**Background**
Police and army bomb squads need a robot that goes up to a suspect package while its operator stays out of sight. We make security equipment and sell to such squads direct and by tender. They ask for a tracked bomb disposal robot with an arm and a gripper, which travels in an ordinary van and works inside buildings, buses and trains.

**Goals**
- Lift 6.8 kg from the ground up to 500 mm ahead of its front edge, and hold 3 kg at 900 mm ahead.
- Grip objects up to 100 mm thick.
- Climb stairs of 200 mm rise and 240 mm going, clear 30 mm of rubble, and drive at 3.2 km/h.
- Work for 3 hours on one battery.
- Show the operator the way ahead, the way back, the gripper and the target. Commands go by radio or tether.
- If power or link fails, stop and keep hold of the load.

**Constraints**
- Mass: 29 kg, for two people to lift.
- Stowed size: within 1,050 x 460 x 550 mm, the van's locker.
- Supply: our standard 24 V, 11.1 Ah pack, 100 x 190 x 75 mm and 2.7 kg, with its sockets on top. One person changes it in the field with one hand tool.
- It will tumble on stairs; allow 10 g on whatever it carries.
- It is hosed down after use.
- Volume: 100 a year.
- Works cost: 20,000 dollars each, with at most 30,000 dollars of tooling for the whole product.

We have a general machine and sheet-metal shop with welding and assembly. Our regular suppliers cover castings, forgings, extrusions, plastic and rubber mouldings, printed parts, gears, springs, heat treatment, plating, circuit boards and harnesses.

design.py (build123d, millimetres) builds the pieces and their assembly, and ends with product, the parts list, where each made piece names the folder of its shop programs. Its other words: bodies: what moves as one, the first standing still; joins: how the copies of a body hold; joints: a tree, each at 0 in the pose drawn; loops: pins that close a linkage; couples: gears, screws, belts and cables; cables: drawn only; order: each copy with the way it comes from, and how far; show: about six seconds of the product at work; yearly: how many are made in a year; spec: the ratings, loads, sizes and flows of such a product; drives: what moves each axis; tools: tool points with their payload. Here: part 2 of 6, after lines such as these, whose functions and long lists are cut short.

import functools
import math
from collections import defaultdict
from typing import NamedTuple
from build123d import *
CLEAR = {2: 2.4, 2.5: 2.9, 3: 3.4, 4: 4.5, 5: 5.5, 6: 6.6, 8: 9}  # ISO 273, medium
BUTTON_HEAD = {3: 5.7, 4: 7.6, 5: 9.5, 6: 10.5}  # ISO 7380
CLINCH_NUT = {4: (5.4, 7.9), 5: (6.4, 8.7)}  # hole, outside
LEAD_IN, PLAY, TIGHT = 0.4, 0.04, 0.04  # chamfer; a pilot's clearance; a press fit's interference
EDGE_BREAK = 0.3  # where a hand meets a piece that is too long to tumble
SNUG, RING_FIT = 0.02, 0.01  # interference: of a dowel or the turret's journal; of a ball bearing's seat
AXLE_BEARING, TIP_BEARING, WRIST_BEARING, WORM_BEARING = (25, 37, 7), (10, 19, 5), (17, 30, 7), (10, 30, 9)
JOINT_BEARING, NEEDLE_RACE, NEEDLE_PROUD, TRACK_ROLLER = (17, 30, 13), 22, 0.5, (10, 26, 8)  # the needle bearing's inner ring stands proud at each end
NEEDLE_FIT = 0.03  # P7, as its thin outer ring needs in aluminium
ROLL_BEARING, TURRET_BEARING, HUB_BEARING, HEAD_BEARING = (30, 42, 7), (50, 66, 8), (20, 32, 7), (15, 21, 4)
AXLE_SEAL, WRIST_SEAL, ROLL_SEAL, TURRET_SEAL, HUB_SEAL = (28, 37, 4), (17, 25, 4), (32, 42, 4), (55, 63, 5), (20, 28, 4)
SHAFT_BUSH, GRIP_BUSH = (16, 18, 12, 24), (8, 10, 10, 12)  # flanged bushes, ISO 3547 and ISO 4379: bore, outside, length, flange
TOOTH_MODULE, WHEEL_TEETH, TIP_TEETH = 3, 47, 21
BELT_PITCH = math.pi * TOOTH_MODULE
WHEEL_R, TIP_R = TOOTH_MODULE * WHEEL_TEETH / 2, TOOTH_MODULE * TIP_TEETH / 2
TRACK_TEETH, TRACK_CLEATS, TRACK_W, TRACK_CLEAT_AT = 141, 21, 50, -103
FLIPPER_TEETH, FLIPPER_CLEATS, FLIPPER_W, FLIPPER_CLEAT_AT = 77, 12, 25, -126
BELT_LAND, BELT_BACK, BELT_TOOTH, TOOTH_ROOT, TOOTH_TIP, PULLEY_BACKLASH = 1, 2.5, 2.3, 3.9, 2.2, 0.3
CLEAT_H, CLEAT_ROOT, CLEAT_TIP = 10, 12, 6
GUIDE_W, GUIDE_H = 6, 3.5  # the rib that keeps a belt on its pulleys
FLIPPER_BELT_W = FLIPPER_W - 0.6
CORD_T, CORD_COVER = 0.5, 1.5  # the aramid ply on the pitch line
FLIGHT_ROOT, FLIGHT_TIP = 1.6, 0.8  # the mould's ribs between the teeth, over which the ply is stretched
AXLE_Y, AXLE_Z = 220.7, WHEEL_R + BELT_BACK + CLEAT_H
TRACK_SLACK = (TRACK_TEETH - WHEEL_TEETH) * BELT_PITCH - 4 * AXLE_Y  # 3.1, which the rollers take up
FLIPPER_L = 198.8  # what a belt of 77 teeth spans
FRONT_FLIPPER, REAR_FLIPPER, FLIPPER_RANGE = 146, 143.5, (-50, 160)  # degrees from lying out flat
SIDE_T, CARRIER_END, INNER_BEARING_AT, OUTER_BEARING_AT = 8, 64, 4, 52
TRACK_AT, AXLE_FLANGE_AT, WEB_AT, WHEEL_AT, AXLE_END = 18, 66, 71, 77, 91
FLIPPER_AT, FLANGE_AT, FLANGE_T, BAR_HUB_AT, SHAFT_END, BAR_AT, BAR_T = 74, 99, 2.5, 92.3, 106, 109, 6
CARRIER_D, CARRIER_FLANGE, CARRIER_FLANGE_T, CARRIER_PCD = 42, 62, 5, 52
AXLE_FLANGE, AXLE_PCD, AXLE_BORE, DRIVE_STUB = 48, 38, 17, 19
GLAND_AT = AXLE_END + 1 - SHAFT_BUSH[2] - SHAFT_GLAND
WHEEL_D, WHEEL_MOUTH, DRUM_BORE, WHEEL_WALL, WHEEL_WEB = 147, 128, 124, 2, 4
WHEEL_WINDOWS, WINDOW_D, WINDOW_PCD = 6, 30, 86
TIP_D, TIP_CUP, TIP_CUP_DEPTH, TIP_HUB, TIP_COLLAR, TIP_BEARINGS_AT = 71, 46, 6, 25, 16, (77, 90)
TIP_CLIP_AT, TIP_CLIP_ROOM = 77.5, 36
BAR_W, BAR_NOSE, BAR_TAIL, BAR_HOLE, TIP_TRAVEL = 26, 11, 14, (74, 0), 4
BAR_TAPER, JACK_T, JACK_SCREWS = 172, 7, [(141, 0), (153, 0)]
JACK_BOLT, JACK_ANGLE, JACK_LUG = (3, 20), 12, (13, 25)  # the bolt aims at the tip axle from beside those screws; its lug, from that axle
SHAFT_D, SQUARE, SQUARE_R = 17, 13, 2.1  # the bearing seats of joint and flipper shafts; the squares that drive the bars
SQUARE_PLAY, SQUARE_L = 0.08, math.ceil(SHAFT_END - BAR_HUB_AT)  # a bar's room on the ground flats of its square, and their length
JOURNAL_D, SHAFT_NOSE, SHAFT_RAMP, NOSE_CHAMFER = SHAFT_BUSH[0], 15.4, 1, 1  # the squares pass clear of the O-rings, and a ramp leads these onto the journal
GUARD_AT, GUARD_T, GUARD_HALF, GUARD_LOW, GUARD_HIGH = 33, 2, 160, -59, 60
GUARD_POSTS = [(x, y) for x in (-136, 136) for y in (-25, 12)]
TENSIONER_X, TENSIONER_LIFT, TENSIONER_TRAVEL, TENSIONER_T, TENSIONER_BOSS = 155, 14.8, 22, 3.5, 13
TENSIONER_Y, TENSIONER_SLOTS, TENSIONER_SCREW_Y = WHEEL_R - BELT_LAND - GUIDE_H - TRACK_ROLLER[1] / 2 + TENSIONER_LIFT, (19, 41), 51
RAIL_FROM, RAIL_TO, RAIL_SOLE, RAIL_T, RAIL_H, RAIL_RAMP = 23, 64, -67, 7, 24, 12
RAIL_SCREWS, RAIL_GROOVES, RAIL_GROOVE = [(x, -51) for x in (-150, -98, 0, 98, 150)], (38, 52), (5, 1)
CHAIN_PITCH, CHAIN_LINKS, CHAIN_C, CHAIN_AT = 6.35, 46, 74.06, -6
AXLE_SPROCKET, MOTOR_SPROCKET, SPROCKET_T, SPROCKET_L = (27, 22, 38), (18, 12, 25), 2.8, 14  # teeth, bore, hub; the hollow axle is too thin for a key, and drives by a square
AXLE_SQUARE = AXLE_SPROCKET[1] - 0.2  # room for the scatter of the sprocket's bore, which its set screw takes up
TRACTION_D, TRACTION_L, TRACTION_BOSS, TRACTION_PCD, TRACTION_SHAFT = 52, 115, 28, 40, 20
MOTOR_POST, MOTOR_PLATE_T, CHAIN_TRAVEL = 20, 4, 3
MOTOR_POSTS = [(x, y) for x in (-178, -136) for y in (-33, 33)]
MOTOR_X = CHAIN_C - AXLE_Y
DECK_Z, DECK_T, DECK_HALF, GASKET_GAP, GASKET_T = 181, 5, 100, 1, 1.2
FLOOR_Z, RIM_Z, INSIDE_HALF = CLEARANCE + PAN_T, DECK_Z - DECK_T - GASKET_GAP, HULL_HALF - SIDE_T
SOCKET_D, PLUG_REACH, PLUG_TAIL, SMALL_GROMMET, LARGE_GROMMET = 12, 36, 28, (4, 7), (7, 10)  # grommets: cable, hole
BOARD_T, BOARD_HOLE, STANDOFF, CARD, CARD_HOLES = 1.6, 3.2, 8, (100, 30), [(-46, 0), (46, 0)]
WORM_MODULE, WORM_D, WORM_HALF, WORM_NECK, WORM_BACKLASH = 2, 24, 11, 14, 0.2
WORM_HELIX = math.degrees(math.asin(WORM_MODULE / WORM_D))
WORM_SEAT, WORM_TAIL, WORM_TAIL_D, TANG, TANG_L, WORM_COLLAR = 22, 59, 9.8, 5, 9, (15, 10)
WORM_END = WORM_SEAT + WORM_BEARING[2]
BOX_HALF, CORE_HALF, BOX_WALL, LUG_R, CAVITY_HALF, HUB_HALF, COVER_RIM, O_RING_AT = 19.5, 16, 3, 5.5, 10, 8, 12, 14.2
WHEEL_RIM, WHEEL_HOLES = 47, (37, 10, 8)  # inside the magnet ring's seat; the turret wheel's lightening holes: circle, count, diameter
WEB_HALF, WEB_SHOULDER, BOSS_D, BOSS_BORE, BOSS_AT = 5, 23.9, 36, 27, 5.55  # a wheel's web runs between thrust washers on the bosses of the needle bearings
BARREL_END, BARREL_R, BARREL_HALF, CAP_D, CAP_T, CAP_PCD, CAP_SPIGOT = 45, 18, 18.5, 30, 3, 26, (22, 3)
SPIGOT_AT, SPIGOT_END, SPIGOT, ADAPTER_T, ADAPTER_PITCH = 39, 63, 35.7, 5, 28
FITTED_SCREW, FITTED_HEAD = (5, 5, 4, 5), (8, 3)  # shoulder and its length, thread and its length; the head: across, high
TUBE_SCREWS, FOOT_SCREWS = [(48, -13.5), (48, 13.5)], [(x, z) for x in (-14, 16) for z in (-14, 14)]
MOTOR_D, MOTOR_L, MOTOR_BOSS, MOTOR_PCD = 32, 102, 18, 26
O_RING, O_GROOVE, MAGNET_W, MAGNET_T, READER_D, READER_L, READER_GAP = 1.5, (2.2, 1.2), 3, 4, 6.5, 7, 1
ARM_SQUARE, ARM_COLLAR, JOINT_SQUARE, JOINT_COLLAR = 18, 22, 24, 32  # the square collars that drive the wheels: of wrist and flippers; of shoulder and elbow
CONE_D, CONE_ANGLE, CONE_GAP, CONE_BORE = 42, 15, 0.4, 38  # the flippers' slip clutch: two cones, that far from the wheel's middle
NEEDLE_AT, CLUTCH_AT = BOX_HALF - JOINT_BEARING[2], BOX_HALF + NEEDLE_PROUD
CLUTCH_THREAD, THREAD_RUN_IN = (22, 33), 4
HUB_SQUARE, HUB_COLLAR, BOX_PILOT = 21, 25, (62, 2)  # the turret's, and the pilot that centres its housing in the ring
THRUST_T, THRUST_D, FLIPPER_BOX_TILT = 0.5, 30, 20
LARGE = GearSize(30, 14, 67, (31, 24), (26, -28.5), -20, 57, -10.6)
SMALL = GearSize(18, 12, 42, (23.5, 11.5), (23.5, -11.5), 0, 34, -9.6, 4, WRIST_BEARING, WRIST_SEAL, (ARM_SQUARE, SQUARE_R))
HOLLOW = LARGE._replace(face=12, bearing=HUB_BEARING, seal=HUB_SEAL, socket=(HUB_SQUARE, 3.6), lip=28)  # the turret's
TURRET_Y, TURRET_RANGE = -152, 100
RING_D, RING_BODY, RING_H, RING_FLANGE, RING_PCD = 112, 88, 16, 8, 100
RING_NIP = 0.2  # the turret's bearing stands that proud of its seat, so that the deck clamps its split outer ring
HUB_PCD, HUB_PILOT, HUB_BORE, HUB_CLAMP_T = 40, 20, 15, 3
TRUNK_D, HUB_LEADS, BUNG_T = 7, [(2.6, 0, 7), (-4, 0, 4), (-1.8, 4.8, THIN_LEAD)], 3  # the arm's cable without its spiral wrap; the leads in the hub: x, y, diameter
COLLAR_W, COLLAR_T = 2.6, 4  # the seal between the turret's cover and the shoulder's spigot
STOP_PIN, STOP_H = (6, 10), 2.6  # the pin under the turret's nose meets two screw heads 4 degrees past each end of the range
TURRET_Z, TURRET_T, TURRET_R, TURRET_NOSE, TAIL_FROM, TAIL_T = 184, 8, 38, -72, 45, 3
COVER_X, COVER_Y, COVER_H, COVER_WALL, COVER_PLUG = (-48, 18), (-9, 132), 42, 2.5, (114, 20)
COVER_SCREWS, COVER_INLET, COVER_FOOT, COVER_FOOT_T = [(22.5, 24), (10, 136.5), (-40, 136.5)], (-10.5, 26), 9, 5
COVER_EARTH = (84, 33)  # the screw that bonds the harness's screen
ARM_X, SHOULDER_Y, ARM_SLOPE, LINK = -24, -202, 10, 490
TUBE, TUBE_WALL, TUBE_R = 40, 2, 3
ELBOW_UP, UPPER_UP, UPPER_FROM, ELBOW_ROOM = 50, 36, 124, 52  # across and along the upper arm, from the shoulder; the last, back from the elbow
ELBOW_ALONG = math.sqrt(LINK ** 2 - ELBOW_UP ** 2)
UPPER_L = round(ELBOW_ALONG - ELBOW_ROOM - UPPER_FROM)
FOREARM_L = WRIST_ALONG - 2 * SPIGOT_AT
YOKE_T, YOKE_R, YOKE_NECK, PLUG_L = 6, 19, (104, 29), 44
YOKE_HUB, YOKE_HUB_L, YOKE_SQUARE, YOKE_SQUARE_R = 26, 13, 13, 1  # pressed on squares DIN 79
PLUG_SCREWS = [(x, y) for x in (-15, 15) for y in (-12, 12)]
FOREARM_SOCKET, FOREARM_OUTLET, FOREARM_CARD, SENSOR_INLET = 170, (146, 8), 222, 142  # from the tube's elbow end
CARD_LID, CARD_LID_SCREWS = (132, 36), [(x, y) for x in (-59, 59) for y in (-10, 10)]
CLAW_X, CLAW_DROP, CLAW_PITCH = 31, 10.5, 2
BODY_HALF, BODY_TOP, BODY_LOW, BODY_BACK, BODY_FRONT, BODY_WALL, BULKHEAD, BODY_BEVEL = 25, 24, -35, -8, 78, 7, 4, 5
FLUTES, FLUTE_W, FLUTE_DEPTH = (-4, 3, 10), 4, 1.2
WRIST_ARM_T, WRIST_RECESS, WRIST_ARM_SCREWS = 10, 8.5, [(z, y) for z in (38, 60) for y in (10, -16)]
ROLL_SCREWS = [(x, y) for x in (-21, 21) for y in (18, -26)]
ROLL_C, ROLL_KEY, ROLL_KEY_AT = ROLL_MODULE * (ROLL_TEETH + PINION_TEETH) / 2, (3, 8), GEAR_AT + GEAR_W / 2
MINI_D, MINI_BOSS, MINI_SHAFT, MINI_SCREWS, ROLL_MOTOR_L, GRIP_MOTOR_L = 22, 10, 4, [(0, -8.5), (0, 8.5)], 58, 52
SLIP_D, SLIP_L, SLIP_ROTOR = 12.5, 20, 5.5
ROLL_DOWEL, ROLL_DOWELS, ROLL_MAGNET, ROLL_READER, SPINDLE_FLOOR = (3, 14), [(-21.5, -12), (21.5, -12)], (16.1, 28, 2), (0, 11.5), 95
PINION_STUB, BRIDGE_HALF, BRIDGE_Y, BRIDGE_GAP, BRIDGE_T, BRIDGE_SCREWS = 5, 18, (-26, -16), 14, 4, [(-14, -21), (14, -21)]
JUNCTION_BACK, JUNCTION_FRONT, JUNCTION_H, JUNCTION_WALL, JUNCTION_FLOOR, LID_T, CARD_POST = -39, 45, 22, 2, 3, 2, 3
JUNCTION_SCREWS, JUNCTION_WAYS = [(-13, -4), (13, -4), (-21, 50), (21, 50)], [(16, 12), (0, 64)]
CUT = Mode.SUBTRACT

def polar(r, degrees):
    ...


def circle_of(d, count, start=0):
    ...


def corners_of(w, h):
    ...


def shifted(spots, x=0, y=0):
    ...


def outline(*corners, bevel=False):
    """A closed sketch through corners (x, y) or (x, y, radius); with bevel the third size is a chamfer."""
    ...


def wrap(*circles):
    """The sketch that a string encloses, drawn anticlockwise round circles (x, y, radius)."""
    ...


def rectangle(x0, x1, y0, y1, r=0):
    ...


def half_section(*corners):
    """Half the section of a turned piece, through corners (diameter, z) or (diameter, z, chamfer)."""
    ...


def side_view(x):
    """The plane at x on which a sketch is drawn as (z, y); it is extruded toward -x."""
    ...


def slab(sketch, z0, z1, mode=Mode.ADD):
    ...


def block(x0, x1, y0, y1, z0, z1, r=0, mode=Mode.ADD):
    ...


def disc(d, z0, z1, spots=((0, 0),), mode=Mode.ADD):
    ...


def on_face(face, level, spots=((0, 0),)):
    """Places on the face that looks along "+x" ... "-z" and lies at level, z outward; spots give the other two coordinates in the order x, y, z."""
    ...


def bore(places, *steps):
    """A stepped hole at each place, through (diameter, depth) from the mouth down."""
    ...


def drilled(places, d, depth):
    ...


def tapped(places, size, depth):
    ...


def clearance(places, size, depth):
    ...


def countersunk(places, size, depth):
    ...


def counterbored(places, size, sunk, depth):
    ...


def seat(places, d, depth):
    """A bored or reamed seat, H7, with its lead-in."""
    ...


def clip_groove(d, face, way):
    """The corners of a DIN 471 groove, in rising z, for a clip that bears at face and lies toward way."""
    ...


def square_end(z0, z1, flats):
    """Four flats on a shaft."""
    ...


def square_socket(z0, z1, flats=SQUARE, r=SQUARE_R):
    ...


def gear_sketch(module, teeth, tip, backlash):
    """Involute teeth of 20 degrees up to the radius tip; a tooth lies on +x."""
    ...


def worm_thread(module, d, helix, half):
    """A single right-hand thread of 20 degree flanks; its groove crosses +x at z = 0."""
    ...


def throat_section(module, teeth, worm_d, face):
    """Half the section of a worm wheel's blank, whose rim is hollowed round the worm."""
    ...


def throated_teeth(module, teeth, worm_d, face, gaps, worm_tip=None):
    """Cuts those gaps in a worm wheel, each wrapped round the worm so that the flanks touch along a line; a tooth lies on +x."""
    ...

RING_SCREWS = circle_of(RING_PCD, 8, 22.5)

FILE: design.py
# ================================================================ running gear
def make_axle_carrier():
    seat_d, width = AXLE_BEARING[1] - RING_FIT, AXLE_BEARING[2]
    flange_end, inner_end = SIDE_T + CARRIER_FLANGE_T, INNER_BEARING_AT + width
    with BuildPart() as carrier:
        revolve(half_section((seat_d, 1, LEAD_IN), (CARRIER_D - PLAY, 1, LEAD_IN), (CARRIER_D - PLAY, SIDE_T), (CARRIER_FLANGE, SIDE_T), (CARRIER_FLANGE, flange_end, LEAD_IN),
                             (CARRIER_D, flange_end), (CARRIER_D, CARRIER_END, LEAD_IN), (seat_d, CARRIER_END, LEAD_IN), (seat_d, OUTER_BEARING_AT),
                             (seat_d - 2.5, OUTER_BEARING_AT), (seat_d - 2.5, inner_end), (seat_d, inner_end)), Axis.Z)
        clearance(on_face("+z", flange_end, circle_of(CARRIER_PCD, 4)), 4, CARRIER_FLANGE_T)
    return carrier.part


def hollow_axle(start):
    d, land = AXLE_BEARING[0], AXLE_SEAL[0]
    shoulder = OUTER_BEARING_AT + AXLE_BEARING[2]
    with BuildPart() as axle:
        revolve(half_section((AXLE_BORE, start), (d, start, LEAD_IN), *clip_groove(d, INNER_BEARING_AT, -1), (d, shoulder), (land, shoulder, LEAD_IN), (land, AXLE_FLANGE_AT),
                             (AXLE_FLANGE, AXLE_FLANGE_AT, LEAD_IN), (AXLE_FLANGE, WEB_AT, LEAD_IN), (d - PLAY, WEB_AT), (d - PLAY, AXLE_END, LEAD_IN),
                             (SHAFT_BUSH[1], AXLE_END, LEAD_IN), (SHAFT_BUSH[1], GLAND_AT), (AXLE_BORE, GLAND_AT)), Axis.Z)
        tapped(on_face("+z", WEB_AT, circle_of(AXLE_PCD, 4)), 5, WEB_AT - AXLE_FLANGE_AT)
        if start < CHAIN_AT:
            square_end(start, CHAIN_AT + SPROCKET_T / 2, AXLE_SQUARE)
    return axle.part


def make_drive_axle():
    return hollow_axle(-DRIVE_STUB)


def make_idler_axle():
    return hollow_axle(1)


def guide_groove_sizes(pitch_r, middle):
    return 2 * (pitch_r - BELT_LAND - GUIDE_H) - 1, middle - GUIDE_W / 2 - 0.25, middle + GUIDE_W / 2 + 0.25


def guide_groove(pitch_r, middle):
    root, low, high = guide_groove_sizes(pitch_r, middle)
    revolve(half_section((root, low), (2 * pitch_r, low), (2 * pitch_r, high), (root, high)), Axis.Z, mode=CUT)


def pulley_sketch(teeth):
    """Teeth topped to the belt's land; a gap lies on +x."""
    return Rot(0, 0, 180 / teeth) * gear_sketch(TOOTH_MODULE, teeth, TOOTH_MODULE * teeth / 2 - BELT_LAND, PULLEY_BACKLASH)


def make_main_pulley():
    """One drum carries the track and the flipper's belt."""
    with BuildPart() as pulley:
        slab(pulley_sketch(WHEEL_TEETH), TRACK_AT, FLANGE_AT)
        guide_groove(WHEEL_R, TRACK_AT + TRACK_W / 2)
        guide_groove(WHEEL_R, FLIPPER_AT + FLIPPER_W / 2)
        seat(on_face("-z", TRACK_AT), DRUM_BORE, WEB_AT - TRACK_AT)
        seat(on_face("+z", FLANGE_AT), DRUM_BORE, FLANGE_AT - WHEEL_AT)
        seat(on_face("-z", WEB_AT), AXLE_BEARING[0], WHEEL_AT - WEB_AT)
        disc(WINDOW_D, WEB_AT, WHEEL_AT, circle_of(WINDOW_PCD, WHEEL_WINDOWS), CUT)
        clearance(on_face("+z", WHEEL_AT, circle_of(AXLE_PCD, 4)), 5, WHEEL_AT - WEB_AT)
    return pulley.part


def make_flipper_wheel():
    """The open wheel: it stiffens the drum, and its rim is the belt's flange."""
    outside, inside, face, web = DRUM_BORE - 0.2, DRUM_BORE - 2 * WHEEL_WALL, FLANGE_AT + FLANGE_T, WHEEL_AT + WHEEL_WEB
    with BuildPart() as wheel:
        revolve(half_section((AXLE_BEARING[0], WHEEL_AT, LEAD_IN), (outside, WHEEL_AT, 1), (outside, FLANGE_AT), (WHEEL_D, FLANGE_AT), (WHEEL_D, face, LEAD_IN),
                             (WHEEL_MOUTH, face), (inside, face - 1.5), (inside, web), (AXLE_BEARING[0], web)), Axis.Z)
        disc(WINDOW_D, WHEEL_AT, web, circle_of(WINDOW_PCD, WHEEL_WINDOWS), CUT)
        clearance(on_face("+z", web, circle_of(AXLE_PCD, 4)), 5, WHEEL_WEB)
    return wheel.part


TRACK_WHEELS = [(0, 0, WHEEL_R), *[(AXLE_Y + s * TENSIONER_X, TENSIONER_Y, TRACK_ROLLER[1] / 2 + GUIDE_H + BELT_LAND) for s in (-1, 1)], (2 * AXLE_Y, 0, WHEEL_R)]
FLIPPER_WHEELS = [(0, 0, WHEEL_R), (FLIPPER_L, 0, TIP_R)]  # the circles (x, y, radius) of a belt's pitch line, clockwise


def belt_normals(wheels):
    """The way that each run of a belt faces, from each wheel to the next."""
    return [math.degrees(math.atan2(b[1] - a[1], b[0] - a[0]) + math.acos((a[2] - b[2]) / math.dist(a[:2], b[:2]))) for a, b in zip(wheels, wheels[1:] + wheels[:1])]


def belt_station(angle, wheels):
    """How far along a belt's pitch line, clockwise from the start of its upper run, lies the point at that angle on the first pulley."""
    return -math.radians((angle - belt_normals(wheels)[0]) % 360) * WHEEL_R


def belt_point(s, h, wheels):
    """The point s along a belt's pitch line and h outside it."""
    normals, spans = belt_normals(wheels), []
    for a, b, normal, following in zip(wheels, wheels[1:] + wheels[:1], normals, normals[1:] + normals[:1]):
        spans.append((a, b, normal, math.sqrt(math.dist(a[:2], b[:2]) ** 2 - (a[2] - b[2]) ** 2), math.radians((normal - following) % 360) * b[2]))
    s %= sum(run + arc for *_, run, arc in spans)
    for a, b, normal, run, arc in spans:
        if s < run + arc:
            break
        s -= run + arc
    if s < run:
        point = Vector(a[:2]) + Vector(polar(a[2] + h, normal)) + Vector(polar(s, normal - 90))
    else:
        point = Vector(b[:2]) + Vector(polar(b[2] + h, normal - math.degrees((s - run) / b[2])))
    return point.X, point.Y


def belt_loop(wheels, h):
    return wrap(*[(x, y, r + h) for x, y, r in wheels[::-1]])


def cord_ply(wheels, width):
    """Woven endless to the pitch length; in the mould it is stretched over a rib between each two teeth."""
    loop = functools.partial(belt_loop, wheels)
    with BuildPart() as ply:
        slab(loop(CORD_T / 2) - loop(-CORD_T / 2), -width / 2, width / 2 - CORD_COVER)
    return ply.part


def cleated_belt(wheels, teeth, cleats, width, tooth_at, cleat_at):
    """A belt as it lies on its pulleys, with a tooth and a cleat at those angles on the large one."""
    loop = functools.partial(belt_loop, wheels)
    tooth = [(-TOOTH_ROOT / 2, -BELT_LAND), (-TOOTH_TIP / 2, -BELT_LAND - BELT_TOOTH), (TOOTH_TIP / 2, -BELT_LAND - BELT_TOOTH), (TOOTH_ROOT / 2, -BELT_LAND)]
    tooth += [((BELT_PITCH + w) / 2, h) for w, h in ((-FLIGHT_ROOT, -BELT_LAND), (-FLIGHT_TIP, -CORD_T / 3), (FLIGHT_TIP, -CORD_T / 3), (FLIGHT_ROOT, -BELT_LAND))]
    cleat = [(-CLEAT_ROOT / 2, BELT_BACK - 1), (-CLEAT_TIP / 2, BELT_BACK + CLEAT_H), (CLEAT_TIP / 2, BELT_BACK + CLEAT_H), (CLEAT_ROOT / 2, BELT_BACK - 1)]
    row = lambda shape, angle, count: [[belt_point(belt_station(angle, wheels) + k * teeth * BELT_PITCH / count + s, h, wheels) for s, h in shape] for k in range(count)]
    with BuildPart() as belt:
        with BuildSketch():
            add([loop(BELT_BACK), *[outline(*points) for points in row(cleat, cleat_at, cleats)]])
            add(outline(*[point for points in row(tooth, tooth_at, teeth) for point in points]), mode=CUT)
        extrude(amount=width / 2, both=True)
        slab(loop(0) - loop(-BELT_LAND - GUIDE_H), -GUIDE_W / 2, GUIDE_W / 2)
        add(cord_ply(wheels, width), mode=CUT)
    return belt.part


TRACK_TOOTH_AT = (REAR_FLIPPER + 180 - FRONT_FLIPPER - math.degrees(TRACK_SLACK / 2 / WHEEL_R)) / 2  # so that both flippers' belts and the track mesh with the same drums
FLIPPER_TOOTH_AT = TRACK_TOOTH_AT + FRONT_FLIPPER - 180


def make_track():
    return cleated_belt(TRACK_WHEELS, TRACK_TEETH, TRACK_CLEATS, TRACK_W, TRACK_TOOTH_AT, TRACK_CLEAT_AT)


def make_flipper_belt():
    return cleated_belt(FLIPPER_WHEELS, FLIPPER_TEETH, FLIPPER_CLEATS, FLIPPER_BELT_W, FLIPPER_TOOTH_AT, FLIPPER_CLEAT_AT)


def make_track_ply():
    return cord_ply(TRACK_WHEELS, TRACK_W)


def make_flipper_ply():
    return cord_ply(FLIPPER_WHEELS, FLIPPER_BELT_W)


def tensioner_screws(ends=(-1, 1)):
    return [(s * (TENSIONER_X - along), TENSIONER_SCREW_Y) for s in ends for along in TENSIONER_SLOTS]


def track_tensioner(s):
    """A slotted bracket for the end s of the track plate, whose stud carries a roller under the guide rib.
    Let down, both leave the track 3 slack, and it slides off with its drums; pushed right up, they take up 3.5 more than drawn."""
    (near, far), edge, d, level = (-s * along for along in TENSIONER_SLOTS), 7, TRACK_ROLLER[0], TRACK_AT + (TRACK_W - TRACK_ROLLER[2]) / 2 - GUARD_AT - GUARD_T
    high = TENSIONER_SCREW_Y - TENSIONER_Y + TENSIONER_LIFT
    low = high - TENSIONER_TRAVEL
    with BuildPart() as bracket:
        slab(wrap(*[(0, 0, edge + 1), (far, high, edge), (far, low, edge), (near, low, edge)][::s]), 0, TENSIONER_T)
        disc(TENSIONER_BOSS, TENSIONER_T, level)
        disc(d - SNUG, level, level + TRACK_ROLLER[2] - 0.2)
        chamfer(bracket.edges().group_by(Axis.Z)[-1], LEAD_IN)
        for x in (near, far):
            slab(wrap((x, low, CLEAR[5] / 2), (x, high, CLEAR[5] / 2)), 0, TENSIONER_T, CUT)
        tapped(on_face("-z", 0), 6, level + TRACK_ROLLER[2])
    return bracket.part


def make_track_tensioner():
    return track_tensioner(1)


def make_drive_end_tensioner():
    return track_tensioner(-1)


def make_flipper_bar():
    face, half = BAR_AT + BAR_T, BAR_W / 2
    slot = lambda d: wrap((FLIPPER_L - TIP_TRAVEL, 0, d / 2), (FLIPPER_L + 1, 0, d / 2))
    with BuildPart() as bar:
        nose = FLIPPER_L + BAR_NOSE
        slab(outline((-BAR_TAIL, -half, 4), (BAR_TAPER, -half), (nose, 3 - half, 5), (nose, half - 3, 5), (BAR_TAPER, half), (-BAR_TAIL, half, 4)), BAR_AT, face)
        disc(BAR_W - 1, BAR_HUB_AT, BAR_AT)
        square_socket(BAR_HUB_AT, SHAFT_END)
        countersunk(on_face("+z", face), 8, face - SHAFT_END)
        countersunk(on_face("+z", face, JACK_SCREWS), 4, BAR_T)
        clearance(on_face("+z", face, [BAR_HOLE]), 3, BAR_T)
        slab(slot(CLEAR[6]), BAR_AT, face, CUT)
        slab(slot(BUTTON_HEAD[6] + 0.5), face - 3, face, CUT)
    return bar.part

def make_jack_block():
    """x runs along the jack bolt to the tip axle, which it pushes out along the bar's slot. A key reaches its socket end-on, from the flipper's open middle."""
    (front, back), half, (last, first) = JACK_LUG, JACK_T / 2, [polar(FLIPPER_L - x, 180 + JACK_ANGLE) for x, _ in JACK_SCREWS]
    with BuildPart() as jack:
        slab(outline((-front, half, 1), (-back, half, 1), (-back, -JACK_T, 3.1), (first[0] + JACK_T, -JACK_T, 6), (first[0] + half, -half, 6), (last[0] - 5, -JACK_T, 3), (last[0] - 5, last[1] - 7, 3),
                     (-front, -JACK_T - half, 3)), BAR_AT - JACK_T, BAR_AT)
        tapped(on_face("+z", BAR_AT, [first, last]), 4, JACK_T)
        tapped(on_face("+x", -front, [(0, BAR_AT - half)]), JACK_BOLT[0], back - front)
    return jack.part


def make_tip_axle():
    d, shoulder, collar = TIP_BEARING[0], TIP_BEARINGS_AT[1] + TIP_BEARING[2], BAR_AT - JACK_T
    with BuildPart() as axle:
        revolve(half_section((0, FLIPPER_AT), (d, FLIPPER_AT, LEAD_IN), *clip_groove(d, TIP_BEARINGS_AT[0], -1), (d, shoulder), (d + 2.5, shoulder), (d + 2.5, collar),
                             (TIP_COLLAR, collar, LEAD_IN), (TIP_COLLAR, BAR_AT, LEAD_IN), (0, BAR_AT)), Axis.Z)
        tapped(on_face("+z", BAR_AT), 6, 11)
    return axle.part


def make_tip_hub():
    face, seat_d, width = FLANGE_AT + FLANGE_T, TIP_BEARING[1] - RING_FIT, TIP_BEARING[2]
    floor, inner, outer = face - TIP_CUP_DEPTH, TIP_BEARINGS_AT[0] + width, TIP_BEARINGS_AT[1]
    with BuildPart() as hub:
        revolve(half_section((seat_d, FLIPPER_AT, LEAD_IN), (TIP_HUB, FLIPPER_AT, LEAD_IN), *clip_groove(TIP_HUB, TIP_CLIP_AT, -1),
                             (TIP_HUB + 2 * TIGHT, TIP_CLIP_AT + 1), (TIP_HUB + 2 * TIGHT, floor - 2), (TIP_CUP + 3, floor - 2, LEAD_IN),
                             (TIP_CUP + 3, FLANGE_AT), (TIP_D, FLANGE_AT), (TIP_D, face, LEAD_IN), (TIP_CUP, face, 1), (TIP_CUP, floor), (seat_d, floor, LEAD_IN),
                             (seat_d, outer), (seat_d - 2, outer), (seat_d - 2, inner), (seat_d, inner)), Axis.Z)
    return hub.part


def make_tip_pulley():
    with BuildPart() as pulley:
        slab(pulley_sketch(TIP_TEETH), FLIPPER_AT, FLANGE_AT)
        guide_groove(TIP_R, FLIPPER_AT + FLIPPER_W / 2)
        drilled(on_face("+z", FLANGE_AT), TIP_CUP + 4, TIP_CUP_DEPTH)
        drilled(on_face("-z", FLIPPER_AT), TIP_CLIP_ROOM, TIP_CLIP_AT - FLIPPER_AT)
        seat(on_face("+z", FLANGE_AT - TIP_CUP_DEPTH), TIP_HUB, FLIPPER_W - TIP_CUP_DEPTH)
    return pulley.part


def make_flipper_shaft(spare=0):
    """z = 0 is the middle of its worm wheel. Bearings, cones and nut pass freely over the journals, and touch only their own short seats.
    spare: what the mill leaves across the flats for the grinder."""
    near, shoulder, tight, loose, lead = -SHAFT_END - BOX_HALF, NEEDLE_PROUD - NEEDLE_AT, SHAFT_D + RING_FIT, SHAFT_D - SNUG, 0.6
    far, square = near + 2 * (INSIDE_HALF + SHAFT_END), SQUARE_L
    nose = lambda z, way: [(0, z), (SHAFT_NOSE, z, NOSE_CHAMFER), (SHAFT_NOSE, z + way * square), (JOURNAL_D, z + way * (square + SHAFT_RAMP))][::way]
    with BuildPart() as shaft:
        revolve(half_section(*nose(near, 1), (JOURNAL_D, -CLUTCH_AT), (tight, -CLUTCH_AT + lead), (tight, shoulder), (WEB_SHOULDER, shoulder), (WEB_SHOULDER, -WEB_HALF),
                             (ARM_COLLAR, -WEB_HALF), (ARM_COLLAR, WEB_HALF - CONE_GAP), (loose, WEB_HALF - CONE_GAP), (loose, CLUTCH_THREAD[1], lead), (SHAFT_NOSE, CLUTCH_THREAD[1]),
                             (SHAFT_NOSE, CLUTCH_THREAD[1] + THREAD_RUN_IN), (JOURNAL_D, CLUTCH_THREAD[1] + THREAD_RUN_IN), *nose(far, -1)), Axis.Z)
        square_end(-WEB_HALF, WEB_HALF, ARM_SQUARE - PLAY + spare)
        for start in (near, far - square):
            square_end(start, start + square, SQUARE - SQUARE_PLAY + spare)
        tapped(on_face("-z", near) + on_face("+z", far), 8, 14)
    return shaft.part


def make_track_plate():
    """Stands between the runs of the track and carries its rail and its tensioners."""
    with BuildPart() as plate:
        block(-GUARD_HALF, GUARD_HALF, GUARD_LOW, GUARD_HIGH, 0, GUARD_T, 4)
        disc(WHEEL_D + 2, 0, GUARD_T, [(-AXLE_Y, 0), (AXLE_Y, 0)], CUT)
        clearance(on_face("+z", GUARD_T, GUARD_POSTS), 6, GUARD_T)
        clearance(on_face("+z", GUARD_T, RAIL_SCREWS), 5, GUARD_T)
        drilled(on_face("+z", GUARD_T, tensioner_screws()), CLINCH_NUT[5][0], GUARD_T)
    return plate.part


def make_track_rail():
    ramped = lambda top: outline((-GUARD_HALF, top), (-GUARD_HALF, RAIL_SOLE + 3), (RAIL_RAMP - GUARD_HALF, RAIL_SOLE), (GUARD_HALF - RAIL_RAMP, RAIL_SOLE),
                                 (GUARD_HALF, RAIL_SOLE + 3), (GUARD_HALF, top))
    middle = TRACK_AT + TRACK_W / 2
    with BuildPart() as rail:
        slab(ramped(RAIL_SOLE + RAIL_T), RAIL_FROM, RAIL_TO)
        slab(ramped(RAIL_SOLE + RAIL_H), RAIL_FROM, GUARD_AT)
        block(-GUARD_HALF, GUARD_HALF, RAIL_SOLE, RAIL_SOLE + 2, middle - GUIDE_W / 2 - 0.5, middle + GUIDE_W / 2 + 0.5, mode=CUT)  # for the guide rib
        for z in RAIL_GROOVES:
            block(-GUARD_HALF, GUARD_HALF, RAIL_SOLE + RAIL_T - RAIL_GROOVE[1], RAIL_SOLE + RAIL_T, z, z + RAIL_GROOVE[0], mode=CUT)
        tapped(on_face("+z", GUARD_AT, RAIL_SCREWS), 5, GUARD_AT - RAIL_FROM)
    return rail.part


def make_motor_plate():
    (x0, y0), (x1, y1) = MOTOR_POSTS[0], MOTOR_POSTS[-1]
    with BuildPart() as plate:
        block(x0 - 9, x1 + 19, y0 - 7, y1 + 7, 0, MOTOR_PLATE_T, 6)
        drilled(on_face("+z", MOTOR_PLATE_T, [(MOTOR_X, 0)]), TRACTION_BOSS + 0.4, MOTOR_PLATE_T)
        countersunk(on_face("+z", MOTOR_PLATE_T, shifted(circle_of(TRACTION_PCD, 4, 45), MOTOR_X)), 4, MOTOR_PLATE_T)
        with BuildSketch():  # the slots set the chain's tension
            with Locations(*MOTOR_POSTS):
                SlotCenterToCenter(CHAIN_TRAVEL, CLEAR[4])
        extrude(amount=MOTOR_PLATE_T, mode=CUT)
    return plate.part


# ================================================================ worm gearboxes
def cover_sketch(size):
    (ux, uy), (lx, ly), wheel = size.upper, size.lower, (0, 0, size.cavity / 2 + BOX_WALL)
    flank = [wheel] if lx < ux else []
    return wrap((ux, uy, LUG_R), wheel, (-ux, uy, LUG_R), *flank, (-lx, ly, LUG_R), wheel, (lx, ly, LUG_R), *flank)


def needle_seat(face, level):
    """The bearing is pressed in from outside, against a shoulder at the boss's end."""
    seat(on_face(face, level), JOINT_BEARING[1] - NEEDLE_FIT, JOINT_BEARING[2])
    drilled(on_face(face, level), BOSS_BORE, BOX_HALF - BOSS_AT)


def gear_housing(size):
    """The worm goes in from the motor's end; a shoulder behind the cap takes its thrust."""
    c, wide, worm, floor = size.centres, size.upper[0] + LUG_R, [(size.centres, 0)], CAVITY_HALF + size.deeper
    top, low = c + TUBE / 2, c - TUBE / 2
    with BuildPart() as housing:
        slab(cover_sketch(size), -size.back, CORE_HALF)
        block(-wide, wide, 0, c, -CORE_HALF, CORE_HALF)
        block(size.square_from, SPIGOT_AT, low, top, -BARREL_HALF, BARREL_HALF)
        with BuildSketch(Plane.YZ.offset(-BARREL_END)):
            with Locations(*worm):
                Circle(BARREL_R)
        extrude(amount=BARREL_END + size.square_from)
        block(-wide, wide, size.upper[1], c, -BARREL_R, -CORE_HALF)
        block(-SPIGOT_END, SPIGOT_AT, -c, size.cavity / 2 + BOX_WALL + 0.3, CORE_HALF, BOX_HALF, LUG_R + 1, CUT)  # the cover's face
        extrude(Plane.YZ.offset(SPIGOT_AT) * rectangle(c - SPIGOT / 2, c + SPIGOT / 2, -SPIGOT / 2, SPIGOT / 2, 2), SPIGOT_END - SPIGOT_AT)
        chamfer(housing.edges().group_by(Axis.X)[-1], LEAD_IN)
        if size is HOLLOW:  # the turret's own bearing stands for the back one, and the cover's screws go through into the ring
            pilot, high = BOX_PILOT
            disc(pilot - PLAY / 2, -BOX_HALF - high, -BOX_HALF)
            seat(on_face("+z", CORE_HALF), size.cavity, 2 * CORE_HALF)
            seat(on_face("-z", -BOX_HALF - high), AXLE_SEAL[1], BOX_HALF)
            clearance(on_face("+z", CORE_HALF, size.lugs), 4, CORE_HALF + BOX_HALF)
        else:
            seat(on_face("+z", CORE_HALF), size.cavity, CORE_HALF + floor)
            tapped(on_face("+z", CORE_HALF, size.lugs), 4, 8)
            shoulder, shoulder_l, thread, thread_l = FITTED_SCREW
            sunk = shoulder_l - TUBE_WALL + 0.2
            bore(on_face("+y", c + SPIGOT / 2, TUBE_SCREWS) + on_face("-y", c - SPIGOT / 2, TUBE_SCREWS), (shoulder, 0), (shoulder, sunk), (thread, sunk), (thread, sunk + thread_l))
        if size is SMALL:
            seat(on_face("+z", -floor), size.bearing[1] - RING_FIT, HUB_HALF + size.bearing[2] - CAVITY_HALF)
            seat(on_face("-z", -size.back), size.seal[1], BOX_HALF - CAVITY_HALF)
        if size is LARGE:  # a well for the magnet ring round the bearing's boss; it is mounted by its back or by its foot
            disc(size.cavity - 2, -CORE_HALF - 0.5, -CAVITY_HALF, mode=CUT)
            disc(BOSS_D, -CORE_HALF - 0.5, -BOSS_AT)
            needle_seat("-z", -BOX_HALF)
            tapped(on_face("-z", -BOX_HALF, size.lugs), 4, 9.5)
            tapped(on_face("+y", top, FOOT_SCREWS), 5, 9)
        seat(on_face("+x", SPIGOT_END, worm), WORM_BEARING[1], SPIGOT_END + WORM_END)
        seat(on_face("-x", -BARREL_END, worm), CAP_SPIGOT[0], BARREL_END - WORM_END)
        tapped(on_face("-x", -BARREL_END, shifted(circle_of(CAP_PCD, 4, 45), c)), 2, 6)
        tapped(on_face("+x", SPIGOT_END, shifted(corners_of(ADAPTER_PITCH, ADAPTER_PITCH), c)), 3, 8.5)
        reader = on_face("+x", wide, [(0, size.magnet_at)])  # it aims at the axis, beside the teeth
        drilled(reader, READER_D, wide - size.reader + READER_L)
        if size is SMALL:
            drilled(reader, READER_D + 2.5, wide - size.reader)
    return housing.part


def gear_cover(size):
    spigot, (groove_w, groove_depth), (_, seat_d, width) = size.cavity - PLAY, O_GROOVE, size.bearing
    root, floor, boss, boss_at = size.cavity - 2 * groove_depth, HUB_HALF + width, seat_d + 6, BOSS_AT if size is LARGE else CAVITY_HALF
    with BuildPart() as cover:
        slab(cover_sketch(size), CORE_HALF, BOX_HALF)
        revolve(half_section((0, boss_at), (boss, boss_at, LEAD_IN), (boss, COVER_RIM), (spigot, COVER_RIM, LEAD_IN), (spigot, O_RING_AT - groove_w / 2), (root, O_RING_AT - groove_w / 2),
                             (root, O_RING_AT + groove_w / 2), (spigot, O_RING_AT + groove_w / 2), (spigot, CORE_HALF), (0, CORE_HALF)), Axis.Z)
        if size is LARGE:
            needle_seat("+z", BOX_HALF)
        else:
            seat(on_face("-z", CAVITY_HALF), seat_d - RING_FIT, floor - CAVITY_HALF)
            seat(on_face("+z", BOX_HALF), size.seal[1], BOX_HALF - floor)
        (clearance if size is HOLLOW else countersunk)(on_face("+z", BOX_HALF, size.lugs), 4, BOX_HALF - CORE_HALF)
    return cover.part


def toothed_rim(size):
    """Throated bronze, which is run in with its worm."""
    revolve(throat_section(WORM_MODULE, size.teeth, WORM_D, size.face), Axis.Z)
    throated_teeth(WORM_MODULE, size.teeth, WORM_D, size.face, range(size.teeth))


def magnet_seat(size, start):
    """A shoulder, and the pilot that centres the magnet ring."""
    pilot, shoulder = size.magnet - 2 * MAGNET_W - 0.1, size.magnet_at + MAGNET_T / 2
    disc(pilot + 2, shoulder, start)
    disc(pilot, size.magnet_at, shoulder)


def worm_wheel(size):
    half, (circle, count, hole) = size.face / 2, WHEEL_HOLES
    with BuildPart() as wheel:
        toothed_rim(size)
        magnet_seat(size, -half)
        if size is LARGE:
            disc(WHEEL_RIM, size.magnet_at, -WEB_HALF, mode=CUT)
            disc(WHEEL_RIM, WEB_HALF, half, mode=CUT)
        else:
            disc(size.lip, half, HUB_HALF)
        if size is HOLLOW:
            disc(WHEEL_RIM, size.magnet_at, -half, mode=CUT)
            drilled(on_face("+z", half, circle_of(circle, count, 180 / count)), hole, size.face)
        square_socket(size.magnet_at, HUB_HALF, *size.socket)
    return wheel.part


def cone_d(z):
    return CONE_D + 2 * abs(z) * math.tan(math.radians(CONE_ANGLE))


def make_flipper_worm_wheel():
    """A ring, squeezed between the clutch's two cones."""
    half = LARGE.face / 2
    with BuildPart() as wheel:
        toothed_rim(LARGE)
        bore(on_face("+z", half), (cone_d(half), 0), (CONE_D, half), (cone_d(half), LARGE.face))
    return wheel.part


def clutch_cone(way):
    """A cone on the side `way` of the wheel, hollowed round the bearing's boss."""
    face = LARGE.face / 2
    corners = (0, CONE_GAP), (cone_d(CONE_GAP), CONE_GAP), (cone_d(face), face), (cone_d(face), face + CONE_GAP), (CONE_BORE, face + CONE_GAP), (CONE_BORE, WEB_HALF), (0, WEB_HALF)
    revolve(half_section(*[(d, way * z) for d, z in corners]), Axis.Z)
    square_socket(-WEB_HALF, WEB_HALF, ARM_SQUARE)


def make_clutch_hub():
    """The fixed cone. It carries the magnet ring, so the flippers' angle stays true when the clutch has slipped."""
    back = -LARGE.face / 2 - CONE_GAP
    with BuildPart() as hub:
        clutch_cone(-1)
        magnet_seat(LARGE, back)
        disc(CONE_BORE, LARGE.magnet_at, back, mode=CUT)
    return hub.part


def make_clutch_cone():
    """The sliding cone; the springs press it through a bearing's inner ring. 5.2 kN at a friction of 0.1 slips at 88 N m, and the nut is set to that with a torque wrench."""
    with BuildPart() as cone:
        clutch_cone(1)
    return cone.part


def make_gear_housing():
    return gear_housing(LARGE)


def make_wrist_housing():
    return gear_housing(SMALL)


def make_turret_housing():
    return gear_housing(HOLLOW)


def make_gear_cover():
    return gear_cover(LARGE)


def make_wrist_cover():
    return gear_cover(SMALL)


def make_turret_gear_cover():
    return gear_cover(HOLLOW)


def make_worm_wheel():
    return worm_wheel(HOLLOW)


def make_arm_worm_wheel():
    return worm_wheel(LARGE)


def make_wrist_worm_wheel():
    return worm_wheel(SMALL)


def make_worm():
    d, tip, end = WORM_BEARING[0], WORM_D + 2 * WORM_MODULE, WORM_END
    with BuildPart() as worm:
        revolve(half_section((0, -end), (d, -end, LEAD_IN), (d, -WORM_SEAT), (WORM_NECK, -WORM_SEAT), (WORM_NECK, -WORM_HALF), (tip, -WORM_HALF), (tip, WORM_HALF),
                             (WORM_NECK, WORM_HALF), (WORM_NECK, WORM_SEAT), (d, WORM_SEAT), (d, end), (WORM_TAIL_D, end + 1), (WORM_TAIL_D, WORM_TAIL, LEAD_IN), (0, WORM_TAIL)), Axis.Z)
        worm_thread(WORM_MODULE, WORM_D, WORM_HELIX, WORM_HALF)  # hardened, and its flanks lapped in place of ground
        block(-d, d, -TANG / 2, TANG / 2, WORM_TAIL - TANG_L, WORM_TAIL, mode=CUT)  # takes the motor's tang
    return worm.part


def make_worm_collar():
    """Keeps the worm's fork from spreading."""
    (d, length), inside = WORM_COLLAR, WORM_TAIL_D - TIGHT
    with BuildPart() as collar:
        revolve(half_section((inside, 0), (d, 0), (d, length, LEAD_IN), (inside, length, LEAD_IN)), Axis.Z)
    return collar.part


def make_bearing_sleeve():
    """Centres the motor, and passes the worm's thrust to the adapter. It is faced to suit, so that the bearings have no end play."""
    d, length, pilot = WORM_BEARING[1] - PLAY, SPIGOT_END - WORM_END, 3
    with BuildPart() as sleeve:
        revolve(half_section((MOTOR_BOSS, 0, LEAD_IN), (d, 0), (d, length, LEAD_IN), (d - 4.5, length), (d - 4.5, pilot), (MOTOR_BOSS, pilot)), Axis.Z)
    return sleeve.part


def make_worm_cap():
    """Closes the hole through which the barrel is greased and its bearing pushed out."""
    spigot, reach = CAP_SPIGOT[0] - PLAY, CAP_SPIGOT[1]
    with BuildPart() as cap:
        revolve(half_section((0, -reach), (spigot, -reach, LEAD_IN), (spigot, 0), (CAP_D, 0), (CAP_D, CAP_T), (0, CAP_T)), Axis.Z)
        clearance(on_face("+z", CAP_T, circle_of(CAP_PCD, 4, 45)), 2, CAP_T)
    return cap.part


def make_motor_adapter():
    with BuildPart() as adapter:
        block(-SPIGOT / 2, SPIGOT / 2, -SPIGOT / 2, SPIGOT / 2, 0, ADAPTER_T, 2)
        seat(on_face("-z", 0), MOTOR_BOSS, ADAPTER_T)
        countersunk(on_face("+z", ADAPTER_T, circle_of(MOTOR_PCD, 4)), 3, ADAPTER_T)
        clearance(on_face("+z", ADAPTER_T, corners_of(ADAPTER_PITCH, ADAPTER_PITCH)), 3, ADAPTER_T)
    return adapter.part


def make_joint_shaft():
    end, shoulder = TUBE / 2 + YOKE_HUB_L - 0.5, NEEDLE_AT - NEEDLE_PROUD
    with BuildPart() as shaft:
        revolve(half_section((0, -end), (SHAFT_D, -end, LEAD_IN), (SHAFT_D, end, LEAD_IN), (0, end)), Axis.Z)
        disc(WEB_SHOULDER, -shoulder, shoulder)
        disc(JOINT_COLLAR, -WEB_HALF, WEB_HALF)
        square_end(-WEB_HALF, WEB_HALF, JOINT_SQUARE + SNUG)
        square_end(-end, -TUBE / 2, YOKE_SQUARE + SNUG)
        square_end(TUBE / 2, end, YOKE_SQUARE + SNUG)
        tapped(on_face("-z", -end) + on_face("+z", end), 6, 12)
    return shaft.part


WRIST_ARM_AT = CLAW_X - BODY_HALF - WRIST_ARM_T - ARM_X  # from the forearm's middle


def make_wrist_shaft():
    start, end = -SMALL.back - 3.5, WRIST_ARM_AT + YOKE_HUB_L - 0.5
    with BuildPart() as shaft:
        revolve(half_section((0, start), (SHAFT_D, start, LEAD_IN), *clip_groove(SHAFT_D, -SMALL.back - THRUST_T, -1), (SHAFT_D, end, LEAD_IN), (0, end)), Axis.Z)
        disc(ARM_COLLAR, -HUB_HALF - SMALL.deeper, HUB_HALF)
        square_end(-HUB_HALF - SMALL.deeper, HUB_HALF, ARM_SQUARE + SNUG)
        square_end(WRIST_ARM_AT, end, YOKE_SQUARE + SNUG)
        tapped(on_face("+z", end), 6, 12)
    return shaft.part


# ================================================================ turret and arm
TURRET_BOX_Z = DECK_Z - DECK_T - RING_H - BOX_HALF


def make_turret_ring():
    """Hangs under the deck; holds the turret's bearing and carries its gearbox. z points down from the deck."""
    _, seat_d, width = TURRET_BEARING
    with BuildPart() as ring:
        revolve(half_section((seat_d, RING_NIP, LEAD_IN), (RING_D, RING_NIP, LEAD_IN), (RING_D, RING_FLANGE, LEAD_IN), (RING_BODY, RING_FLANGE), (RING_BODY, RING_H, LEAD_IN),
                             (BOX_PILOT[0], RING_H, LEAD_IN), (BOX_PILOT[0], width), (seat_d, width)), Axis.Z)
        tapped(on_face("-z", 0, RING_SCREWS), 5, RING_FLANGE)
        tapped(on_face("+z", RING_H, HOLLOW.lugs), 4, 12.5)
    return ring.part


def make_turret_hub():
    """z points down from the middle of its worm wheel; the arm's harness runs through it."""
    top, shoulder, neck, foot = TURRET_BOX_Z - TURRET_Z, -BOX_HALF - RING_H, AXLE_SEAL[0], HUB_BEARING[0]
    journal, land, under, end = TURRET_BEARING[0] + SNUG, TURRET_SEAL[0], shoulder + TURRET_BEARING[2] - 0.1, BOX_HALF + 1
    with BuildPart() as hub:
        revolve(half_section((HUB_BORE, top - TURRET_T, LEAD_IN), (HUB_PILOT - PLAY, top - TURRET_T, LEAD_IN), (HUB_PILOT - PLAY, top), (land, top, LEAD_IN), (land, shoulder, LEAD_IN),
                             (journal, shoulder), (journal, under, LEAD_IN), (neck, under), (neck, -HUB_HALF, LEAD_IN), (HUB_COLLAR, -HUB_HALF), (HUB_COLLAR, HUB_HALF), (foot, HUB_HALF),
                             (foot, end, LEAD_IN), (HUB_BORE, end, 1)), Axis.Z)
        square_end(-HUB_HALF, HUB_HALF, HUB_SQUARE + SNUG)
        tapped(on_face("-z", top, circle_of(HUB_PCD, 6)), 5, 10)
        tapped(on_face("+z", under, circle_of(HUB_PCD, 6, 30)), 3, 8)
    return hub.part


def make_turret_clamp():
    """Draws the inner ring of the turret's bearing against the hub's shoulder."""
    with BuildPart() as clamp:
        disc(TURRET_SEAL[0], 0, HUB_CLAMP_T)
        disc(AXLE_SEAL[0] + 1, 0, HUB_CLAMP_T, mode=CUT)
        clearance(on_face("+z", HUB_CLAMP_T, circle_of(HUB_PCD, 6, 30)), 3, HUB_CLAMP_T)
    return clamp.part


def make_hub_bung():
    """Two of these seal the hub's mouth round the three leads, which are threaded before their contacts go into the plugs."""
    with BuildPart() as bung:
        disc(HUB_BORE + 0.4, 0, BUNG_T)
        for x, y, d in HUB_LEADS:
            disc(d, 0, BUNG_T, [(x, y)], CUT)
    return bung.part


def make_spigot_seal():
    """Squeezed between the shoulder's spigot and the turret's plate and cover."""
    inner, outer = SPIGOT / 2, SPIGOT / 2 + COLLAR_W
    with BuildPart() as seal:
        block(-outer, outer, -outer, outer, 0, COLLAR_T)
        block(-inner, inner, -inner, inner, 0, COLLAR_T, 2, CUT)
    return seal.part


def shoulder_feet():
    return [(ARM_X + z, SHOULDER_Y - TURRET_Y + x) for x, z in FOOT_SCREWS]


def make_turret_plate():
    (x0, x1), y1 = COVER_X, COVER_Y[1] + COVER_FOOT
    with BuildPart() as plate:
        extrude(outline((x0, TURRET_NOSE, 8), (0, TURRET_NOSE, 8), (TURRET_R, -20, 30), (TURRET_R, 15, 30), (x1, TAIL_FROM - 5, 12), (x1, y1, 4), (x0, y1, 4)), TURRET_T)
        block(x0, x1, TAIL_FROM, y1, 0, TURRET_T - TAIL_T, mode=CUT)  # the tail clears the deck rails
        seat(on_face("-z", 0), HUB_PILOT, TURRET_T)
        seat(on_face("-z", 0, [(0, -RING_PCD / 2)]), STOP_PIN[0] - SNUG, TURRET_T)
        countersunk(on_face("+z", TURRET_T, circle_of(HUB_PCD, 6)), 5, TURRET_T)
        countersunk(on_face("-z", 0, shoulder_feet()), 5, TURRET_T)
        tapped(on_face("+z", TURRET_T, COVER_SCREWS), 3, TURRET_T)
    return plate.part


def make_turret_cover():
    """Covers the shoulder's motor and the mouth of the hub. Its feet are screwed down from above, so with the arm raised it lifts off by itself."""
    (x0, x1), (y0, y1), w, foot = COVER_X, COVER_Y, COVER_WALL, COVER_SCREWS[0][1]
    notch = (ARM_X - TUBE / 2, ARM_X + TUBE / 2)
    with BuildPart() as cover:
        block(x0, x1, y0, y1, 0, COVER_H, 4)
        chamfer(cover.edges().group_by(Axis.Z)[-1], 2)
        slab(outline((x0, foot - 20), (x1, foot - 20), (x1, foot - 13, 6.5), (x1 + COVER_FOOT, foot - 3, 4), (x1 + COVER_FOOT, foot + 3, 4), (x1, foot + 13, 6.5),
                     (x1, y1 + COVER_FOOT, 4), (x0, y1 + COVER_FOOT, 4)), 0, COVER_FOOT_T)
        slab(outline((notch[0], y0 - 1), (notch[1], y0 - 1), (notch[1], y0 + w), (x1 - w, y0 + w, 6.5), (x1 - w, y1 - w, 6.5), (x0 + w, y1 - w, 6.5), (x0 + w, y0 + 13, 6.5),
                     (notch[0], y0 + w)), 0, COVER_H - LID_T, CUT)
        clearance(on_face("+z", COVER_FOOT_T, COVER_SCREWS), 3, COVER_FOOT_T)
        tapped(on_face("+x", x1, [COVER_PLUG]), SOCKET_D, w)
        tapped(on_face("+x", x1, [COVER_EARTH]), 3, w)
        drilled(on_face("+z", COVER_H, [COVER_INLET]), SMALL_GROMMET[1], LID_T)  # the angle reader's lead
    return cover.part


def arm_tube(length):
    """Square tube along x, its ends chamfered inside and out."""
    half, inner = TUBE / 2, TUBE / 2 - TUBE_WALL
    tube = extrude(Plane.YZ * (rectangle(-half, half, -half, half, TUBE_R) - rectangle(-inner, inner, -inner, inner, TUBE_R - TUBE_WALL)), length, dir=(1, 0, 0))
    chamfer(tube.edges().filter_by(Plane.YZ), EDGE_BREAK)


def make_upper_arm_tube():
    spots = shifted(PLUG_SCREWS, PLUG_L / 2) + shifted(PLUG_SCREWS, UPPER_L - PLUG_L / 2)
    with BuildPart() as tube:
        arm_tube(UPPER_L)
        clearance(on_face("+z", TUBE / 2, spots) + on_face("-z", -TUBE / 2, spots), 5, TUBE_WALL)
    return tube.part


def make_tube_plug():
    with BuildPart() as plug:
        extrude(Plane.YZ * rectangle(-SPIGOT / 2, SPIGOT / 2, -SPIGOT / 2, SPIGOT / 2, 2), PLUG_L / 2, both=True)
        extrude(Plane.YZ * rectangle(-7, 7, -14.5, 14.5, 6.5), PLUG_L / 2, both=True, mode=CUT)
        tapped(on_face("+z", SPIGOT / 2, PLUG_SCREWS) + on_face("-z", -SPIGOT / 2, PLUG_SCREWS), 5, 10)
    return plug.part


def make_shoulder_yoke():
    """Its neck clears the deck's edge when the arm reaches down in front."""
    low, high, end = UPPER_UP - TUBE / 2 + 1, UPPER_UP + TUBE / 2 - 1, UPPER_FROM + PLUG_L
    with BuildPart() as yoke:
        extrude(outline((-YOKE_R, -YOKE_R, YOKE_R - 1), (12, -YOKE_R, 40), (UPPER_FROM, 6, 60), (end, low, 5), (end, high, 5), (UPPER_FROM, high, 5), (*YOKE_NECK, 16),
                        (-YOKE_R, YOKE_R, YOKE_R - 1)), YOKE_T)
        disc(YOKE_HUB, YOKE_T, YOKE_HUB_L)
        square_socket(0, YOKE_HUB_L, YOKE_SQUARE, YOKE_SQUARE_R)
        clearance(on_face("+z", YOKE_T, shifted(PLUG_SCREWS, UPPER_FROM + PLUG_L / 2, UPPER_UP)), 5, YOKE_T)
    return yoke.part


def make_elbow_yoke():
    middle, start = UPPER_UP - ELBOW_UP, UPPER_FROM + UPPER_L - PLUG_L - ELBOW_ALONG
    low, high = middle - TUBE / 2 + 6, middle + TUBE / 2 - 6
    with BuildPart() as yoke:
        extrude(wrap((0, 0, YOKE_R), (start + 5, high, 5), (start + 5, low, 5), (start + PLUG_L - 5, low, 5)), YOKE_T)
        disc(YOKE_HUB, YOKE_T, YOKE_HUB_L)
        square_socket(0, YOKE_HUB_L, YOKE_SQUARE, YOKE_SQUARE_R)
        clearance(on_face("+z", YOKE_T, shifted(PLUG_SCREWS, start + PLUG_L / 2, middle)), 5, YOKE_T)
    return yoke.part


def mirrored(piece):
    with BuildPart() as other:
        add(mirror(piece, Plane.XY, mode=Mode.PRIVATE))
    return other.part


def make_right_shoulder_yoke():
    return mirrored(make_shoulder_yoke())


def make_right_elbow_yoke():
    return mirrored(make_elbow_yoke())

def forearm_screws():
    return [(at, z) for x, z in TUBE_SCREWS for at in (x - SPIGOT_AT, FOREARM_L + SPIGOT_AT - x)]


def sensor_inlets():
    return [(SENSOR_INLET, 0), (FOREARM_L - SENSOR_INLET, 0)]


def make_forearm_tube():
    """x runs from the elbow to the wrist, y up; -z is the side that faces the robot's left."""
    half = TUBE / 2
    with BuildPart() as tube:
        arm_tube(FOREARM_L)
        drilled(on_face("+y", half, forearm_screws()) + on_face("-y", -half, forearm_screws()), FITTED_SCREW[0], TUBE_WALL)  # H7, reamed in the same jig as the spigots
        tapped(on_face("-z", -half, [(FOREARM_SOCKET, 0)]), SOCKET_D, TUBE_WALL)
        drilled(on_face("-z", -half, [FOREARM_OUTLET]), LARGE_GROMMET[1], TUBE_WALL)
        drilled(on_face("-y", -half, sensor_inlets()), SMALL_GROMMET[1], TUBE_WALL)
        x, y = CARD[0] / 2 + 3, CARD[1] / 2 + 0.3
        block(FOREARM_CARD - x, FOREARM_CARD + x, -y, y, half - TUBE_WALL, half, 3.1, CUT)  # the joint card's window
        drilled(on_face("+z", half, shifted(CARD_LID_SCREWS, FOREARM_CARD)), CLINCH_NUT[4][0], TUBE_WALL)
    return tube.part


def make_forearm_lid():
    """Carries the forearm's joint card, which is plugged up outside the tube."""
    (length, width), top = CARD_LID, on_face("+z", LID_T, CARD_HOLES)
    with BuildPart() as lid:
        block(-length / 2, length / 2, -width / 2, width / 2, 0, LID_T, 4)
        clearance(top, 3, LID_T)
        clearance(on_face("+z", LID_T, CARD_LID_SCREWS), 4, LID_T)
    return lid.part


# ================================================================ wrist and claw
def make_wrist_arm():
    """Carries the wrist's body beside the forearm."""
    inner, outer = -BODY_HALF - WRIST_ARM_T, -BODY_HALF
    (z0, high), _, _, (z1, low) = WRIST_ARM_SCREWS
    with BuildPart() as arm:
        extrude(side_view(outer) * wrap((0, CLAW_DROP, 16), (z0, low, 7), (z1, low, 7), (z1, high, 7)), WRIST_ARM_T)
        hub, half = side_view(inner + YOKE_HUB_L) * Pos(0, CLAW_DROP), YOKE_SQUARE / 2
        extrude(hub * Face(Wire.make_circle(YOKE_HUB / 2)), YOKE_HUB_L)
        extrude(hub * rectangle(-half, half, -half, half, YOKE_SQUARE_R), YOKE_HUB_L, mode=CUT)
        countersunk(on_face("-x", inner, across(WRIST_ARM_SCREWS)), 4, WRIST_ARM_T)
    return arm.part


def across(spots):
    """Spots of a side view, (z, y), as (y, z)."""
    return [(y, z) for z, y in spots]


def body_sketch():
    return outline((-BODY_HALF, BODY_LOW, BODY_BEVEL), (BODY_HALF, BODY_LOW, BODY_BEVEL), (BODY_HALF, BODY_TOP), (-BODY_HALF, BODY_TOP), bevel=True)


def flutes(z0, z1):
    for y in FLUTES:
        block(BODY_HALF - FLUTE_DEPTH, BODY_HALF, y - FLUTE_W / 2, y + FLUTE_W / 2, z0, z1, mode=CUT)


def top_view(y):
    """The plane at y on which a sketch is drawn as (x, z); it is extruded downward."""
    return Plane.XZ.offset(-y)


def make_wrist_body():
    inner, wall = BODY_HALF - BODY_WALL, BODY_FRONT - BULKHEAD
    with BuildPart() as body:
        slab(body_sketch(), BODY_BACK, BODY_FRONT)
        flutes(BODY_BACK, BODY_FRONT)
        back, step = BODY_BACK + BODY_WALL, YOKE_HUB / 2
        room = outline((4 - inner, back, 6.5), (inner, back, 6.5), (inner, wall, 6.5), (-inner, wall, 6.5), (-inner, step + 9, 6.5), (4 - inner, step + 1, 6.5))
        extrude(top_view(BODY_TOP) * room, BODY_TOP - BODY_LOW - 3, mode=CUT)
        extrude(side_view(WRIST_RECESS - BODY_HALF) * rectangle(BODY_BACK - step, step + 0.5, CLAW_DROP - step - 0.5, BODY_TOP + step, step), WRIST_RECESS, mode=CUT)  # for the arm's hub
        seat(on_face("+z", BODY_FRONT, ROLL_DOWELS), ROLL_DOWEL[0] - SNUG, ROLL_DOWEL[1] / 2 + 1)
        tapped(on_face("+z", BODY_FRONT, BRIDGE_SCREWS), 3, 8)
        drilled(on_face("+z", BODY_FRONT, [ROLL_READER]), READER_D, BULKHEAD)
        seat(on_face("+z", BODY_FRONT), SLIP_D, BULKHEAD)
        seat(on_face("+z", BODY_FRONT, [(0, -ROLL_C)]), MINI_BOSS, BULKHEAD)
        counterbored(on_face("+z", BODY_FRONT, shifted(across(MINI_SCREWS), 0, -ROLL_C)), 2, 2.2, BULKHEAD)
        tapped(on_face("+z", BODY_FRONT, ROLL_SCREWS), 3, 6.5)
        tapped(on_face("-x", -BODY_HALF, across(WRIST_ARM_SCREWS)), 4, BODY_WALL)
        tapped(on_face("+y", BODY_TOP, JUNCTION_SCREWS), 3, 6.5)
        x, z = JUNCTION_WAYS[0]
        extrude(top_view(BODY_TOP) * wrap((0, z, 6.5), (x, z, 6.5)), 8, mode=CUT)  # room for a grommet
    return body.part
